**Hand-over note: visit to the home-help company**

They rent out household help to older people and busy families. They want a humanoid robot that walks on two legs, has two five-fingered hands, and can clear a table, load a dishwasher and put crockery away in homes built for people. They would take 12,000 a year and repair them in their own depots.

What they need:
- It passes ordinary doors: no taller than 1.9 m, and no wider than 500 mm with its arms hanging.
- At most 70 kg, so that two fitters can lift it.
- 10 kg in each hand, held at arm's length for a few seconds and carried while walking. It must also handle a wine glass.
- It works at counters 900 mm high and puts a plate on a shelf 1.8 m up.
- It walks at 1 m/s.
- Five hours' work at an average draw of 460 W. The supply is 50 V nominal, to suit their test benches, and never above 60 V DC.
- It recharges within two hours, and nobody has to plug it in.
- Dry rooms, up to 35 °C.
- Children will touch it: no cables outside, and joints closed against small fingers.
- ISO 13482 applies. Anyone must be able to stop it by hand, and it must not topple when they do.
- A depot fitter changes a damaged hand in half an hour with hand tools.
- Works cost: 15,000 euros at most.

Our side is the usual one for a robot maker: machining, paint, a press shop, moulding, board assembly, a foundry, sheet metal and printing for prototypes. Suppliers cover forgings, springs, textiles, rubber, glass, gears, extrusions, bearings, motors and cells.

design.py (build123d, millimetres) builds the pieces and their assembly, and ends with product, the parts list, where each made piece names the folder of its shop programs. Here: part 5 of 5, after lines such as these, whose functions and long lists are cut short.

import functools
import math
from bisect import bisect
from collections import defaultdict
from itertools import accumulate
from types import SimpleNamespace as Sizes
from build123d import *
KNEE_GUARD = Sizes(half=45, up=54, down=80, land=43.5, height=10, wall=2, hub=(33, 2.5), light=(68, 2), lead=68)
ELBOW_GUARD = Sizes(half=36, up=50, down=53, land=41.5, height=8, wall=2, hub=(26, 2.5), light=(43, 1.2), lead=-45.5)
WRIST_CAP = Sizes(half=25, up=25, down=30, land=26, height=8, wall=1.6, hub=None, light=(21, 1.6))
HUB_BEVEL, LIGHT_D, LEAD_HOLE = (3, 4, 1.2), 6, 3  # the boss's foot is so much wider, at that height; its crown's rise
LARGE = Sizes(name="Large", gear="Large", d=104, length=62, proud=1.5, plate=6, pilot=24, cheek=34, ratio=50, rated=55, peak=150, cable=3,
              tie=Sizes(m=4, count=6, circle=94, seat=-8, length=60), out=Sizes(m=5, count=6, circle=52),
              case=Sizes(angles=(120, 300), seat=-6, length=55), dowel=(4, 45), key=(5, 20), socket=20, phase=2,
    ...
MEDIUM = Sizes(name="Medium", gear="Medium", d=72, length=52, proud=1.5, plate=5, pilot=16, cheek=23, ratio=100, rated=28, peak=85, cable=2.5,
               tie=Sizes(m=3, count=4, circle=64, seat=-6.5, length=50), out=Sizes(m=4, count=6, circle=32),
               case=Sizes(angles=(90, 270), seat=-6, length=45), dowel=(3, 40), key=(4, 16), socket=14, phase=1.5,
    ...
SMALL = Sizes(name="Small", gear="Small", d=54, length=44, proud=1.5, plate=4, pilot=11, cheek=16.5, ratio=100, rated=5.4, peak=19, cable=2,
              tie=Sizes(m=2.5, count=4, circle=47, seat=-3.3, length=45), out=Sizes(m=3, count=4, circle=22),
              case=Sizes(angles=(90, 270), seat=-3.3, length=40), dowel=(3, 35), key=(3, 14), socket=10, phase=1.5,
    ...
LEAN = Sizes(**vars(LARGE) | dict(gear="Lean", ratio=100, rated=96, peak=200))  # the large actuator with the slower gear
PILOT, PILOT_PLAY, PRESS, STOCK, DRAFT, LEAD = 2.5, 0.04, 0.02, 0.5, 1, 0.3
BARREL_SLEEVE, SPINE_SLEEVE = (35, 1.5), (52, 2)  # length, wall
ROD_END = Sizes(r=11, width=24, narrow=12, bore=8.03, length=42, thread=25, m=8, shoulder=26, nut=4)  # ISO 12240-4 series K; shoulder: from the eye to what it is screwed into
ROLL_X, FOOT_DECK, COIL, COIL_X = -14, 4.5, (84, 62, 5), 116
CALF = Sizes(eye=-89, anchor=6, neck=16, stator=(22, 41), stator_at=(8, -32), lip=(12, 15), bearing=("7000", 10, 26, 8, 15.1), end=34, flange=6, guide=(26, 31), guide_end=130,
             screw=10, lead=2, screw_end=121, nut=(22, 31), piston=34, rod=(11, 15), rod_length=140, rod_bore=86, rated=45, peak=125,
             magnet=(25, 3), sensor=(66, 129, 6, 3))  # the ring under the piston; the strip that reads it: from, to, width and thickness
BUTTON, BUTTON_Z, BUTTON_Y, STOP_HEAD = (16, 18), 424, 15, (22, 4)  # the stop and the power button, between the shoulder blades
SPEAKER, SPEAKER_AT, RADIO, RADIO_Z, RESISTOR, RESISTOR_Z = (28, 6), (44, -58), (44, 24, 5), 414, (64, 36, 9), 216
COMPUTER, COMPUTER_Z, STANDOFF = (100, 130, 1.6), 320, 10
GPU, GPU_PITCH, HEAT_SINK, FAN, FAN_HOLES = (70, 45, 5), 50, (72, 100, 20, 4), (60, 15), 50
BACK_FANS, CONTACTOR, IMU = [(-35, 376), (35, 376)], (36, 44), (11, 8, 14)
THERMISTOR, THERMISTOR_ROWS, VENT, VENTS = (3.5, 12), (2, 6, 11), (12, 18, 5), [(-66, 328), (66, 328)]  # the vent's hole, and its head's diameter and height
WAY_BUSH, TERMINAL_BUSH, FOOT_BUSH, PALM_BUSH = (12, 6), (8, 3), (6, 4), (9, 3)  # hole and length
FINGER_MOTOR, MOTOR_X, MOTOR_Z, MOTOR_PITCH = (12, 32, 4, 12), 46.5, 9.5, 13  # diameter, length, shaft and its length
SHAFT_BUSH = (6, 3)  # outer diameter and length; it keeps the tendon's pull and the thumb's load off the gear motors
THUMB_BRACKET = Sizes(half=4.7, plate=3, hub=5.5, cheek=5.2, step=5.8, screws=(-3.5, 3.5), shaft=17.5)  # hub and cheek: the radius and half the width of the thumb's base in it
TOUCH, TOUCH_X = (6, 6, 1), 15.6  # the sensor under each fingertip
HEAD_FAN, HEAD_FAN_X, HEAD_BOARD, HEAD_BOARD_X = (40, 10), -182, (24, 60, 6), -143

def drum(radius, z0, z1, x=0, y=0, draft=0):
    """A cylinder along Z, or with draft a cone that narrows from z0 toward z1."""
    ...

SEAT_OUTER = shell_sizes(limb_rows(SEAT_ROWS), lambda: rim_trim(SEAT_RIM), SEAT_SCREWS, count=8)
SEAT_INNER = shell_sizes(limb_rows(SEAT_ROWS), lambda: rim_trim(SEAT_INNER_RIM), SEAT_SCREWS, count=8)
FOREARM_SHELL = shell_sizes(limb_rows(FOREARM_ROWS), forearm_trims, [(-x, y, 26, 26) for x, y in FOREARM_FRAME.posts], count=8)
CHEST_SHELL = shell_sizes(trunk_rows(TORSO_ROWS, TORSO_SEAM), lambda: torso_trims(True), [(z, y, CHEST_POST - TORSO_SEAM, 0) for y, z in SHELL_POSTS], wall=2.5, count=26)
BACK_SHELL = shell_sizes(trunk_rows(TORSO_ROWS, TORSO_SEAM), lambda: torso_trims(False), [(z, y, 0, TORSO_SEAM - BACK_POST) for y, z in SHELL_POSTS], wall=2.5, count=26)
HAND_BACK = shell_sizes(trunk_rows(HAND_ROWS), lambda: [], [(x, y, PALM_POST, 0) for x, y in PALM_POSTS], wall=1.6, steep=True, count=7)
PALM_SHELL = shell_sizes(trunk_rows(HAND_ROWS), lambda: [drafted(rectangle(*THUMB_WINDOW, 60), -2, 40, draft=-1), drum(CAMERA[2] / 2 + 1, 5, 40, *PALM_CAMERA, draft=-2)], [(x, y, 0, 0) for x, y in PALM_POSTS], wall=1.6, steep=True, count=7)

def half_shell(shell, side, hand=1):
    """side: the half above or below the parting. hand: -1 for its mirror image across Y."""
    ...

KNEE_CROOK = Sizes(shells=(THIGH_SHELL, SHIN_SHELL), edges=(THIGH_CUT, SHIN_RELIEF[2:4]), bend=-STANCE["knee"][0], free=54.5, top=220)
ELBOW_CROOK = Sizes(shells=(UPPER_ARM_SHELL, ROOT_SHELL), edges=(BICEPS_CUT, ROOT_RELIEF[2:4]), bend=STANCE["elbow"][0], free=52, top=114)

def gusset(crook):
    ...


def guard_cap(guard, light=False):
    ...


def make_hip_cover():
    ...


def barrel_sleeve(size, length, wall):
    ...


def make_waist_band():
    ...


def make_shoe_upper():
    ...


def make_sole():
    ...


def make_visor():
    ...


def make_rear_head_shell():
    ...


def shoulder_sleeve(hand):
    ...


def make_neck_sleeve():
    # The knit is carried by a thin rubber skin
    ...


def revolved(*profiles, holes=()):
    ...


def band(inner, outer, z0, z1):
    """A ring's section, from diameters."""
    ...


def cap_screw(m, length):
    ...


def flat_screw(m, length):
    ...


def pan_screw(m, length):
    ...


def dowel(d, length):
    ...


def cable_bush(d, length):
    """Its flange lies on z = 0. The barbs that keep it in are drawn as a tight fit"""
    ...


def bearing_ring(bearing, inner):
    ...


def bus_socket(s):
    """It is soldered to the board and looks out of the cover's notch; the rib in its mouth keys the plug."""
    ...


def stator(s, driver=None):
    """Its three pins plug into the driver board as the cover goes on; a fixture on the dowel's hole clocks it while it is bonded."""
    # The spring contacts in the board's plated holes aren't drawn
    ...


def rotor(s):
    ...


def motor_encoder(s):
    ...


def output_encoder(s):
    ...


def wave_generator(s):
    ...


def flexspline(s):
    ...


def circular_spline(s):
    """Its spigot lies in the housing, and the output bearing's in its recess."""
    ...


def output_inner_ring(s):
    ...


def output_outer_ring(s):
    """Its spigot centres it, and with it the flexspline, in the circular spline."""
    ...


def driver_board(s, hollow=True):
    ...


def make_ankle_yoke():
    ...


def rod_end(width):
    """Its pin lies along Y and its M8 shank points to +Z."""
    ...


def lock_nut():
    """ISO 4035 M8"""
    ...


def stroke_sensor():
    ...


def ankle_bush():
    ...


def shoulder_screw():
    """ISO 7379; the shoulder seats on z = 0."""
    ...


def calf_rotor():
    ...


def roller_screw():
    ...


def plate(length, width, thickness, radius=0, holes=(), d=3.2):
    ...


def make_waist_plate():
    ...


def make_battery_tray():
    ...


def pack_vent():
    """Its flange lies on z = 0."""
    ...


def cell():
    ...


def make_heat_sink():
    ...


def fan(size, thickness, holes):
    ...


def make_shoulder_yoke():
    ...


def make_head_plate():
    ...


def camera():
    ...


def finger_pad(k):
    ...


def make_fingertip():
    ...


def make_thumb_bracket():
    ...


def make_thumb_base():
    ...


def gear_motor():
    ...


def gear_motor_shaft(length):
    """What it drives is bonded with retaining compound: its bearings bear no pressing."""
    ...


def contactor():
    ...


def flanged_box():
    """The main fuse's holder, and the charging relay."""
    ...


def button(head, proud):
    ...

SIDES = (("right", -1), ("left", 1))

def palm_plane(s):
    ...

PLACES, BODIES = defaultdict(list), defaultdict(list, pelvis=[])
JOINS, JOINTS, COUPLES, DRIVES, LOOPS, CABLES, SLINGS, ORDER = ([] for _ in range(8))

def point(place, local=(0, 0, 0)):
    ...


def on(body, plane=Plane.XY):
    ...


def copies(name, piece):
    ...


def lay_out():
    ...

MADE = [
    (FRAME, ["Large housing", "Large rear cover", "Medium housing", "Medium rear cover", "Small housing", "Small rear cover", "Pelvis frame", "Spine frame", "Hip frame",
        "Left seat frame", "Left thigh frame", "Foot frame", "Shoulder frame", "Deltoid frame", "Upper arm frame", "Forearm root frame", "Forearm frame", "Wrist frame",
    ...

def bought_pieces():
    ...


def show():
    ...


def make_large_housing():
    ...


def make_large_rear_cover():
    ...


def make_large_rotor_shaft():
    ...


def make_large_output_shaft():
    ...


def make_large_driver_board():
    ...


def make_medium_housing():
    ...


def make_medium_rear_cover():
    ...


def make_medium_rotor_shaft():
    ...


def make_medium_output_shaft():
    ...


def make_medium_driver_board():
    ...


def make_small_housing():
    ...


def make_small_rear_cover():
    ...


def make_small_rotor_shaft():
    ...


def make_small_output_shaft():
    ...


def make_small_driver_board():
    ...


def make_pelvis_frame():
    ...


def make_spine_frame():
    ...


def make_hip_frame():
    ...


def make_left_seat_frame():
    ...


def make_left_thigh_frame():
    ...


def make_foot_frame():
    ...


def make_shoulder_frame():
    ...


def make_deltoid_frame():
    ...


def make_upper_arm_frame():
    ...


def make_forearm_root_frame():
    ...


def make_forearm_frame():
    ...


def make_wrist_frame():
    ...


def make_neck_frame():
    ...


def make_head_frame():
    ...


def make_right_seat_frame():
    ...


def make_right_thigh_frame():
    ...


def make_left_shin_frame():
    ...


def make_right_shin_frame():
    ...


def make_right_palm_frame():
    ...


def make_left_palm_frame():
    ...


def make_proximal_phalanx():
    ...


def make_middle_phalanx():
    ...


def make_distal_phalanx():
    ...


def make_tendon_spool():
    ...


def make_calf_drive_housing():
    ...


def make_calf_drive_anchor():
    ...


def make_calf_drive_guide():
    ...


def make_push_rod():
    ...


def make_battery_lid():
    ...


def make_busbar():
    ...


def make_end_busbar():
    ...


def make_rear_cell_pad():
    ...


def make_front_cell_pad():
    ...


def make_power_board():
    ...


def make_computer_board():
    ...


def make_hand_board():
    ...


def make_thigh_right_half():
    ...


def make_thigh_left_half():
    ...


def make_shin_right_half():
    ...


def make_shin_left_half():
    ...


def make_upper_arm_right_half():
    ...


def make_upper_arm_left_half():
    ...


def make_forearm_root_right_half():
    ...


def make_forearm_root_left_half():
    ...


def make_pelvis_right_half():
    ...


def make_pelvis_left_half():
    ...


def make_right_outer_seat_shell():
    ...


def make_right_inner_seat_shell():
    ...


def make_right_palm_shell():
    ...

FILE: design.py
def make_right_shoulder_sleeve():
    return shoulder_sleeve(-1)


def make_left_outer_seat_shell():
    return half_shell(SEAT_OUTER, -1)


def make_left_inner_seat_shell():
    return half_shell(SEAT_INNER, 1)


def make_left_palm_shell():
    return half_shell(PALM_SHELL, -1, -1)


def make_left_shoulder_sleeve():
    return shoulder_sleeve(1)


def make_forearm_shell():
    return half_shell(FOREARM_SHELL, 1)


def make_hand_back_shell():
    return half_shell(HAND_BACK, 1)


def make_chest_shell():
    return half_shell(CHEST_SHELL, 1)


def make_back_shell():
    return half_shell(BACK_SHELL, -1)


def make_inner_knee_guard():
    return guard_cap(KNEE_GUARD)


def make_outer_knee_guard():
    return guard_cap(KNEE_GUARD, light=True)


def make_inner_elbow_guard():
    return guard_cap(ELBOW_GUARD)


def make_outer_elbow_guard():
    return guard_cap(ELBOW_GUARD, light=True)


def make_wrist_cap():
    return guard_cap(WRIST_CAP, light=True)


def make_wrist_sleeve():
    return barrel_sleeve(SMALL, *BARREL_SLEEVE)


def make_spine_sleeve():
    return barrel_sleeve(LARGE, *SPINE_SLEEVE)


def make_knee_gusset():
    return gusset(KNEE_CROOK)


def make_elbow_gusset():
    return gusset(ELBOW_CROOK)


def make_proximal_pad():
    return finger_pad(0)


def make_middle_pad():
    return finger_pad(1)


def make_calf_driver_board():
    return driver_board(SMALL, hollow=False)


if __name__ == "__main__":
    lay_out()
    assembly = Compound(children=[
        *copies("Large housing", make_large_housing()),  # Large housing
        *copies("Large rear cover", make_large_rear_cover()),  # Large rear cover
        *copies("Large rotor shaft", make_large_rotor_shaft()),  # Large rotor shaft
        *copies("Large output shaft", make_large_output_shaft()),  # Large output shaft
        *copies("Large driver board", make_large_driver_board()),  # Large driver board
        *copies("Medium housing", make_medium_housing()),  # Medium housing
        *copies("Medium rear cover", make_medium_rear_cover()),  # Medium rear cover
        *copies("Medium rotor shaft", make_medium_rotor_shaft()),  # Medium rotor shaft
        *copies("Medium output shaft", make_medium_output_shaft()),  # Medium output shaft
        *copies("Medium driver board", make_medium_driver_board()),  # Medium driver board
        *copies("Small housing", make_small_housing()),  # Small housing
        *copies("Small rear cover", make_small_rear_cover()),  # Small rear cover
        *copies("Small rotor shaft", make_small_rotor_shaft()),  # Small rotor shaft
        *copies("Small output shaft", make_small_output_shaft()),  # Small output shaft
        *copies("Small driver board", make_small_driver_board()),  # Small driver board
        *copies("Pelvis frame", make_pelvis_frame()),  # Pelvis frame
        *copies("Spine frame", make_spine_frame()),  # Spine frame
        *copies("Hip frame", make_hip_frame()),  # Hip frame
        *copies("Left seat frame", make_left_seat_frame()),  # Left seat frame
        *copies("Left thigh frame", make_left_thigh_frame()),  # Left thigh frame
        *copies("Foot frame", make_foot_frame()),  # Foot frame
        *copies("Shoulder frame", make_shoulder_frame()),  # Shoulder frame
        *copies("Deltoid frame", make_deltoid_frame()),  # Deltoid frame
        *copies("Upper arm frame", make_upper_arm_frame()),  # Upper arm frame
        *copies("Forearm root frame", make_forearm_root_frame()),  # Forearm root frame
        *copies("Forearm frame", make_forearm_frame()),  # Forearm frame
        *copies("Wrist frame", make_wrist_frame()),  # Wrist frame
        *copies("Neck frame", make_neck_frame()),  # Neck frame
        *copies("Head frame", make_head_frame()),  # Head frame
        *copies("Right seat frame", make_right_seat_frame()),  # Right seat frame
        *copies("Right thigh frame", make_right_thigh_frame()),  # Right thigh frame
        *copies("Left shin frame", make_left_shin_frame()),  # Left shin frame
        *copies("Right shin frame", make_right_shin_frame()),  # Right shin frame
        *copies("Ankle yoke", make_ankle_yoke()),  # Ankle yoke
        *copies("Waist plate", make_waist_plate()),  # Waist plate
        *copies("Battery tray", make_battery_tray()),  # Battery tray
        *copies("Shoulder yoke", make_shoulder_yoke()),  # Shoulder yoke
        *copies("Right palm frame", make_right_palm_frame()),  # Right palm frame
        *copies("Left palm frame", make_left_palm_frame()),  # Left palm frame
        *copies("Proximal phalanx", make_proximal_phalanx()),  # Proximal phalanx
        *copies("Middle phalanx", make_middle_phalanx()),  # Middle phalanx
        *copies("Distal phalanx", make_distal_phalanx()),  # Distal phalanx
        *copies("Thumb base", make_thumb_base()),  # Thumb base
        *copies("Thumb bracket", make_thumb_bracket()),  # Thumb bracket
        *copies("Tendon spool", make_tendon_spool()),  # Tendon spool
        *copies("Calf drive housing", make_calf_drive_housing()),  # Calf drive housing
        *copies("Calf drive anchor", make_calf_drive_anchor()),  # Calf drive anchor
        *copies("Calf drive guide", make_calf_drive_guide()),  # Calf drive guide
        *copies("Push rod", make_push_rod()),  # Push rod
        *copies("Heat sink", make_heat_sink()),  # Heat sink
        *copies("Battery lid", make_battery_lid()),  # Battery lid
        *copies("Busbar", make_busbar()),  # Busbar
        *copies("End busbar", make_end_busbar()),  # End busbar
        *copies("Rear cell pad", make_rear_cell_pad()),  # Rear cell pad
        *copies("Front cell pad", make_front_cell_pad()),  # Front cell pad
        *copies("Power board", make_power_board()),  # Power board
        *copies("Computer board", make_computer_board()),  # Computer board
        *copies("Hand board", make_hand_board()),  # Hand board
        *copies("Thigh right half", make_thigh_right_half()),  # Thigh right half
        *copies("Thigh left half", make_thigh_left_half()),  # Thigh left half
        *copies("Shin right half", make_shin_right_half()),  # Shin right half
        *copies("Shin left half", make_shin_left_half()),  # Shin left half
        *copies("Upper arm right half", make_upper_arm_right_half()),  # Upper arm right half
        *copies("Upper arm left half", make_upper_arm_left_half()),  # Upper arm left half
        *copies("Forearm root right half", make_forearm_root_right_half()),  # Forearm root right half
        *copies("Forearm root left half", make_forearm_root_left_half()),  # Forearm root left half
        *copies("Pelvis right half", make_pelvis_right_half()),  # Pelvis right half
        *copies("Pelvis left half", make_pelvis_left_half()),  # Pelvis left half
        *copies("Right outer seat shell", make_right_outer_seat_shell()),  # Right outer seat shell
        *copies("Right inner seat shell", make_right_inner_seat_shell()),  # Right inner seat shell
        *copies("Right palm shell", make_right_palm_shell()),  # Right palm shell
        *copies("Right shoulder sleeve", make_right_shoulder_sleeve()),  # Right shoulder sleeve
        *copies("Left outer seat shell", make_left_outer_seat_shell()),  # Left outer seat shell
        *copies("Left inner seat shell", make_left_inner_seat_shell()),  # Left inner seat shell
        *copies("Left palm shell", make_left_palm_shell()),  # Left palm shell
        *copies("Left shoulder sleeve", make_left_shoulder_sleeve()),  # Left shoulder sleeve
        *copies("Forearm shell", make_forearm_shell()),  # Forearm shell
        *copies("Hand back shell", make_hand_back_shell()),  # Hand back shell
        *copies("Chest shell", make_chest_shell()),  # Chest shell
        *copies("Back shell", make_back_shell()),  # Back shell
        *copies("Inner knee guard", make_inner_knee_guard()),  # Inner knee guard
        *copies("Outer knee guard", make_outer_knee_guard()),  # Outer knee guard
        *copies("Inner elbow guard", make_inner_elbow_guard()),  # Inner elbow guard
        *copies("Outer elbow guard", make_outer_elbow_guard()),  # Outer elbow guard
        *copies("Wrist cap", make_wrist_cap()),  # Wrist cap
        *copies("Hip cover", make_hip_cover()),  # Hip cover
        *copies("Waist band", make_waist_band()),  # Waist band
        *copies("Wrist sleeve", make_wrist_sleeve()),  # Wrist sleeve
        *copies("Spine sleeve", make_spine_sleeve()),  # Spine sleeve
        *copies("Knee gusset", make_knee_gusset()),  # Knee gusset
        *copies("Elbow gusset", make_elbow_gusset()),  # Elbow gusset
        *copies("Shoe upper", make_shoe_upper()),  # Shoe upper
        *copies("Sole", make_sole()),  # Sole
        *copies("Visor", make_visor()),  # Visor
        *copies("Rear head shell", make_rear_head_shell()),  # Rear head shell
        *copies("Head plate", make_head_plate()),  # Head plate
        *copies("Neck sleeve", make_neck_sleeve()),  # Neck sleeve
        *copies("Proximal pad", make_proximal_pad()),  # Proximal pad
        *copies("Middle pad", make_middle_pad()),  # Middle pad
        *copies("Fingertip", make_fingertip()),  # Fingertip
        *copies("Calf driver board", make_calf_driver_board()),  # Calf driver board
        *copies("Large stator", stator(LARGE)),  # Large stator
        *copies("Large rotor", rotor(LARGE)),  # Large rotor
        *copies("Large wave generator", wave_generator(LARGE)),  # Large wave generator
        *copies("Large flexspline", flexspline(LARGE)),  # Large flexspline
        *copies("Large circular spline", circular_spline(LARGE)),  # Large circular spline
        *copies("Large output bearing inner ring", output_inner_ring(LARGE)),  # Large output bearing inner ring
        *copies("Large output bearing outer ring", output_outer_ring(LARGE)),  # Large output bearing outer ring
        *copies("Large motor encoder ring", motor_encoder(LARGE)),  # Large motor encoder ring
        *copies("Large output encoder ring", output_encoder(LARGE)),  # Large output encoder ring
        *copies("Medium stator", stator(MEDIUM)),  # Medium stator
        *copies("Medium rotor", rotor(MEDIUM)),  # Medium rotor
        *copies("Medium wave generator", wave_generator(MEDIUM)),  # Medium wave generator
        *copies("Medium flexspline", flexspline(MEDIUM)),  # Medium flexspline
        *copies("Medium circular spline", circular_spline(MEDIUM)),  # Medium circular spline
        *copies("Medium output bearing inner ring", output_inner_ring(MEDIUM)),  # Medium output bearing inner ring
        *copies("Medium output bearing outer ring", output_outer_ring(MEDIUM)),  # Medium output bearing outer ring
        *copies("Medium motor encoder ring", motor_encoder(MEDIUM)),  # Medium motor encoder ring
        *copies("Medium output encoder ring", output_encoder(MEDIUM)),  # Medium output encoder ring
        *copies("Small stator", stator(SMALL)),  # Small stator
        *copies("Small rotor", rotor(SMALL)),  # Small rotor
        *copies("Small wave generator", wave_generator(SMALL)),  # Small wave generator
        *copies("Small flexspline", flexspline(SMALL)),  # Small flexspline
        *copies("Small circular spline", circular_spline(SMALL)),  # Small circular spline
        *copies("Small output bearing inner ring", output_inner_ring(SMALL)),  # Small output bearing inner ring
        *copies("Small output bearing outer ring", output_outer_ring(SMALL)),  # Small output bearing outer ring
        *copies("Small motor encoder ring", motor_encoder(SMALL)),  # Small motor encoder ring
        *copies("Small output encoder ring", output_encoder(SMALL)),  # Small output encoder ring
        *copies("Bearing 6805 inner ring", bearing_ring(LARGE.bearing, True)),  # Bearing 6805 inner ring
        *copies("Bearing 6805 outer ring", bearing_ring(LARGE.bearing, False)),  # Bearing 6805 outer ring
        *copies("Bearing 6802 inner ring", bearing_ring(MEDIUM.bearing, True)),  # Bearing 6802 inner ring
        *copies("Bearing 6802 outer ring", bearing_ring(MEDIUM.bearing, False)),  # Bearing 6802 outer ring
        *copies("Bearing 6800 inner ring", bearing_ring(SMALL.bearing, True)),  # Bearing 6800 inner ring
        *copies("Bearing 6800 outer ring", bearing_ring(SMALL.bearing, False)),  # Bearing 6800 outer ring
        *copies("Bearing 7000 inner ring", bearing_ring(CALF.bearing, True)),  # Bearing 7000 inner ring
        *copies("Bearing 7000 outer ring", bearing_ring(CALF.bearing, False)),  # Bearing 7000 outer ring
        *copies("Calf stator", stator(CALF, SMALL)),  # Calf stator
        *copies("Calf rotor", calf_rotor()),  # Calf rotor
        *copies("Roller screw", roller_screw()),  # Roller screw
        *copies("Roller nut", revolved(band(CALF.screw + 0.1, CALF.nut[0], 0, CALF.nut[1]))),  # Roller nut
        *copies("Lock nut", lock_nut()),  # Lock nut
        *copies("Stroke magnet", revolved(band(CALF.rod[1] + PILOT_PLAY, CALF.magnet[0], 0, CALF.magnet[1]))),  # Stroke magnet
        *copies("Stroke sensor", stroke_sensor()),  # Stroke sensor
        *copies("Large bus socket", bus_socket(LARGE)),  # Large bus socket
        *copies("Medium bus socket", bus_socket(MEDIUM)),  # Medium bus socket
        *copies("Small bus socket", bus_socket(SMALL)),  # Small bus socket
        *copies("Upper rod end", rod_end(ROD_END.narrow)),  # Upper rod end
        *copies("Lower rod end", rod_end(ROD_END.width)),  # Lower rod end
        *copies("Shoulder screw", shoulder_screw()),  # Shoulder screw
        *copies("Ankle bush", ankle_bush()),  # Ankle bush
        *copies("Charging coil", plate(*COIL, 12)),  # Charging coil
        *copies("Cell", cell()),  # Cell
        *copies("Standoff", revolved(band(3, 4.2, 0, STANDOFF))),  # Standoff
        *copies("GPU module", plate(*GPU, 2)),  # GPU module
        *copies("Fan", fan(*FAN, FAN_HOLES)),  # Fan
        *copies("Head fan", fan(*HEAD_FAN, 32)),  # Head fan
        *copies("Contactor", contactor()),  # Contactor
        *copies("Inertial sensor", plate(*IMU, 1)),  # Inertial sensor
        *copies("Power button", button(BUTTON[0] + 3, 1.5)),  # Power button
        *copies("Stop button", button(*STOP_HEAD)),  # Stop button
        *copies("Loudspeaker", drum(SPEAKER[0] / 2, 0, SPEAKER[1])),  # Loudspeaker
        *copies("Radio module", plate(*RADIO, 2)),  # Radio module
        *copies("Brake resistor", plate(*RESISTOR, 2)),  # Brake resistor
        *copies("Joint light", drum(LIGHT_D / 2, 0, 5)),  # Joint light

        *copies("Status light", revolved(band(0, LIGHT_D, 0, 5))),  # Status light
        *copies("Camera", camera()),  # Camera
        *copies("Camera hub", plate(*HEAD_BOARD, 2)),  # Camera hub
        *copies("Finger gear motor", gear_motor()),  # Finger gear motor
        *copies("Finger gear motor shaft", gear_motor_shaft(FINGER_MOTOR[3])),  # Finger gear motor shaft
        *copies("Lean wave generator", wave_generator(LEAN)),  # Lean wave generator
        *copies("Lean flexspline", flexspline(LEAN)),  # Lean flexspline
        *copies("Lean circular spline", circular_spline(LEAN)),  # Lean circular spline
        *copies("Thumb gear motor", gear_motor()),  # Thumb gear motor
        *copies("Thumb gear motor shaft", gear_motor_shaft(THUMB_BRACKET.shaft)),  # Thumb gear motor shaft
        *copies("Shaft bush", revolved(band(FINGER_MOTOR[2], SHAFT_BUSH[0], 0, SHAFT_BUSH[1]))),  # Shaft bush
        *copies("Touch sensor", plate(*TOUCH, 1)),  # Touch sensor
        *copies("Main fuse", flanged_box()),  # Main fuse
        *copies("Charging relay", flanged_box()),  # Charging relay
        *copies("Pack vent", pack_vent()),  # Pack vent
        *copies("Thermistor", drum(THERMISTOR[0] / 2, 0, THERMISTOR[1])),  # Thermistor
        *copies("Cable bush 12x6", cable_bush(*WAY_BUSH)),  # Cable bush 12x6
        *copies("Cable bush 8x3", cable_bush(*TERMINAL_BUSH)),  # Cable bush 8x3
        *copies("Cable bush 6x4", cable_bush(*FOOT_BUSH)),  # Cable bush 6x4
        *copies("Cable bush 9x3", cable_bush(*PALM_BUSH)),  # Cable bush 9x3
        *copies("Black cover screw M3x16", flat_screw(3, 16)),  # Black cover screw M3x16
        *copies("Black cover screw M3x25", flat_screw(3, 25)),  # Black cover screw M3x25
        *copies("Black cover screw M3x30", flat_screw(3, 30)),  # Black cover screw M3x30
        *copies("Black cover screw M3x40", flat_screw(3, 40)),  # Black cover screw M3x40
        *copies("Cap screw M2.5x8", cap_screw(2.5, 8)),  # Cap screw M2.5x8
        *copies("Cap screw M2.5x16", cap_screw(2.5, 16)),  # Cap screw M2.5x16
        *copies("Cap screw M2.5x20", cap_screw(2.5, 20)),  # Cap screw M2.5x20
        *copies("Cap screw M2.5x40", cap_screw(2.5, 40)),  # Cap screw M2.5x40
        *copies("Cap screw M2.5x45", cap_screw(2.5, 45)),  # Cap screw M2.5x45
        *copies("Cap screw M3x45", cap_screw(3, 45)),  # Cap screw M3x45
        *copies("Cap screw M4x55", cap_screw(4, 55)),  # Cap screw M4x55
        *copies("Cap screw M3x50", cap_screw(3, 50)),  # Cap screw M3x50
        *copies("Cap screw M4x60", cap_screw(4, 60)),  # Cap screw M4x60
        *copies("Cover screw M3x12", flat_screw(3, 12)),  # Cover screw M3x12
        *copies("Cover screw M3x20", flat_screw(3, 20)),  # Cover screw M3x20
        *copies("Cover screw M3x25", flat_screw(3, 25)),  # Cover screw M3x25
        *copies("Cover screw M3x30", flat_screw(3, 30)),  # Cover screw M3x30
        *copies("Cover screw M3x40", flat_screw(3, 40)),  # Cover screw M3x40
        *copies("Flat screw M3x6", flat_screw(3, 6)),  # Flat screw M3x6
        *copies("Flat screw M3x16", flat_screw(3, 16)),  # Flat screw M3x16
        *copies("Flat screw M3x18", flat_screw(3, 18)),  # Flat screw M3x18
        *copies("Flat screw M3x20", flat_screw(3, 20)),  # Flat screw M3x20
        *copies("Flat screw M4x10", flat_screw(4, 10)),  # Flat screw M4x10
        *copies("Flat screw M4x20", flat_screw(4, 20)),  # Flat screw M4x20
        *copies("Flat screw M4x22", flat_screw(4, 22)),  # Flat screw M4x22
        *copies("Flat screw M4x25", flat_screw(4, 25)),  # Flat screw M4x25
        *copies("Flat screw M5x25", flat_screw(5, 25)),  # Flat screw M5x25
        *copies("Pan screw M2x5", pan_screw(2, 5)),  # Pan screw M2x5
        *copies("Pan screw M2x6", pan_screw(2, 6)),  # Pan screw M2x6
        *copies("Pan screw M3x8", pan_screw(3, 8)),  # Pan screw M3x8
        *copies("Pan screw M3x20", pan_screw(3, 20)),  # Pan screw M3x20
        *copies("Pin 3x18", dowel(3, 18)),  # Pin 3x18
        *copies("Pin 3x36", dowel(3, 36)),  # Pin 3x36
        *copies("Pin 3x14", dowel(3, 14)),  # Pin 3x14
        *copies("Pin 3x35", dowel(3, 35)),  # Pin 3x35
        *copies("Pin 3x40", dowel(3, 40)),  # Pin 3x40
        *copies("Pin 4x12", dowel(4, 12)),  # Pin 4x12
        *copies("Pin 4x16", dowel(4, 16)),  # Pin 4x16
        *copies("Pin 4x45", dowel(4, 45)),  # Pin 4x45
        *copies("Pin 5x20", dowel(5, 20)),  # Pin 5x20
        *copies("Pin 8x35", dowel(8, 35)),  # Pin 8x35
        *copies("Pin 10x35", dowel(10, 35)),  # Pin 10x35
    ])
    product = {
        "name": "Figure 03 household humanoid", "yearly": 12000, "balances": True,
        "pieces": {name: {"folder": name.lower().replace(" ", "_"), **kind} for kind, names in MADE for name in names} | bought_pieces(),
        # Each range is the joint's own. Where it would bring a limb or digit against the body or another, the controller stops short
        # "glue" is hook-and-loop tape at the hems of sleeves and gussets, foam tape under the head's shells and the guards, silicone adhesive
        #   on the finger pads, and retaining compound on stators, the outer rings of ball bearings and small shafts
        "bodies": dict(BODIES), "joins": JOINS, "joints": JOINTS, "couples": COUPLES, "loops": LOOPS, "drives": DRIVES, "slings": SLINGS,
        "tools": [{"on": f"{side.title()} palm frame-1", "at": point(on(f"{side} hand", palm_plane(s)), (80, 0, -25)), "payload_kg": 10} for side, s in SIDES],
        # Rails. 50 V (42 to 58.8), 100 A peak: 14 x 8 cells, through the 80 A main fuse and the contactor to the power board, whose blade fuses feed the
        #   right leg (30 A), the waist with the left leg (30 A), each arm (20 A) and the neck (5 A). The brake resistor is switched across it above 59 V. A driver takes the bus in at its
        #   socket and hands it on by a soldered lead through the hollow shaft, which ends in the next driver's plug; at the ankle roll and the pelvis leads meet in
        #   in-line plugs. Phase current at peak torque, and what the bridge bears: large 40 of 100 A, medium 16, calf 18 and small 4 of 50 A.
        #   Each driver reads both encoder rings; a calf drive reads the motor's ring and the absolute stroke sensor. There are no brakes.
        #   The lights at knees and elbows hang on the harness, and show that their limb is live.
        #   Before the contactor closes, that board charges the drivers' capacitors through a resistor, and sees that the bus has come up.
        # 12 V, 1 A: the power board's own converter, fed ahead of the contactor. The power button or the mat starts it, and the board's controller holds it on until it
        #   is told to stop or a cell is flat. It runs the cell monitor, the two rear fans, and the coils of contactor and charging relay.
        # 12 V, 5 A: a second converter there, which that controller switches, for the computer with its fan, radio and loudspeaker.
        # Stop: one contact of the stop button tells the controller, which crouches; the other takes the supply from the switches of contactor and precharge, which drop out after
        #   about 2 s whatever the controller does. The computer stays on, and the drivers short their windings. A cell monitor's alarm does the same.
        # 12 V, 3 A: converter on each hand board, for the six gear motors; 5 V from it for the palm camera and the wrist light, and 3.3 V for the five touch sensors.
        # 5 V, 1 A: camera hub, for the six cameras, the head fan and the temple lights. The inertial sensor hangs on the lean driver's bus.
        # Charging, 2 x 17 A: the coils have a pair of their own, which passes the drivers without joining the bus, to the charging relay and the pack's side of the
        #   contactor. The mat regulates current and voltage by the readings of the cell monitor and its shunt; the relay ends the charge.
        # Data: six CAN FD buses from the computer (each limb, the waist, and the neck with the power board), ended with 120 ohms there and at their last board.
        #   USB from the camera hub and each palm camera to the GPU modules. What only passes an actuator is laid through it before its cover closes.
        # A branch's harness is a flat bundle of all these, and the cell taps and thermistors share a ribbon with a fusible trace at each busbar;
        #   each is drawn as one cable of its thickness, without its plugs, the ribbon only as far as the tray
        "cables": CABLES, "order": ORDER, "show": show(),
        "spec": {"grams": 61000, "volts": 50, "watts": 460, "run_hours": 5}}
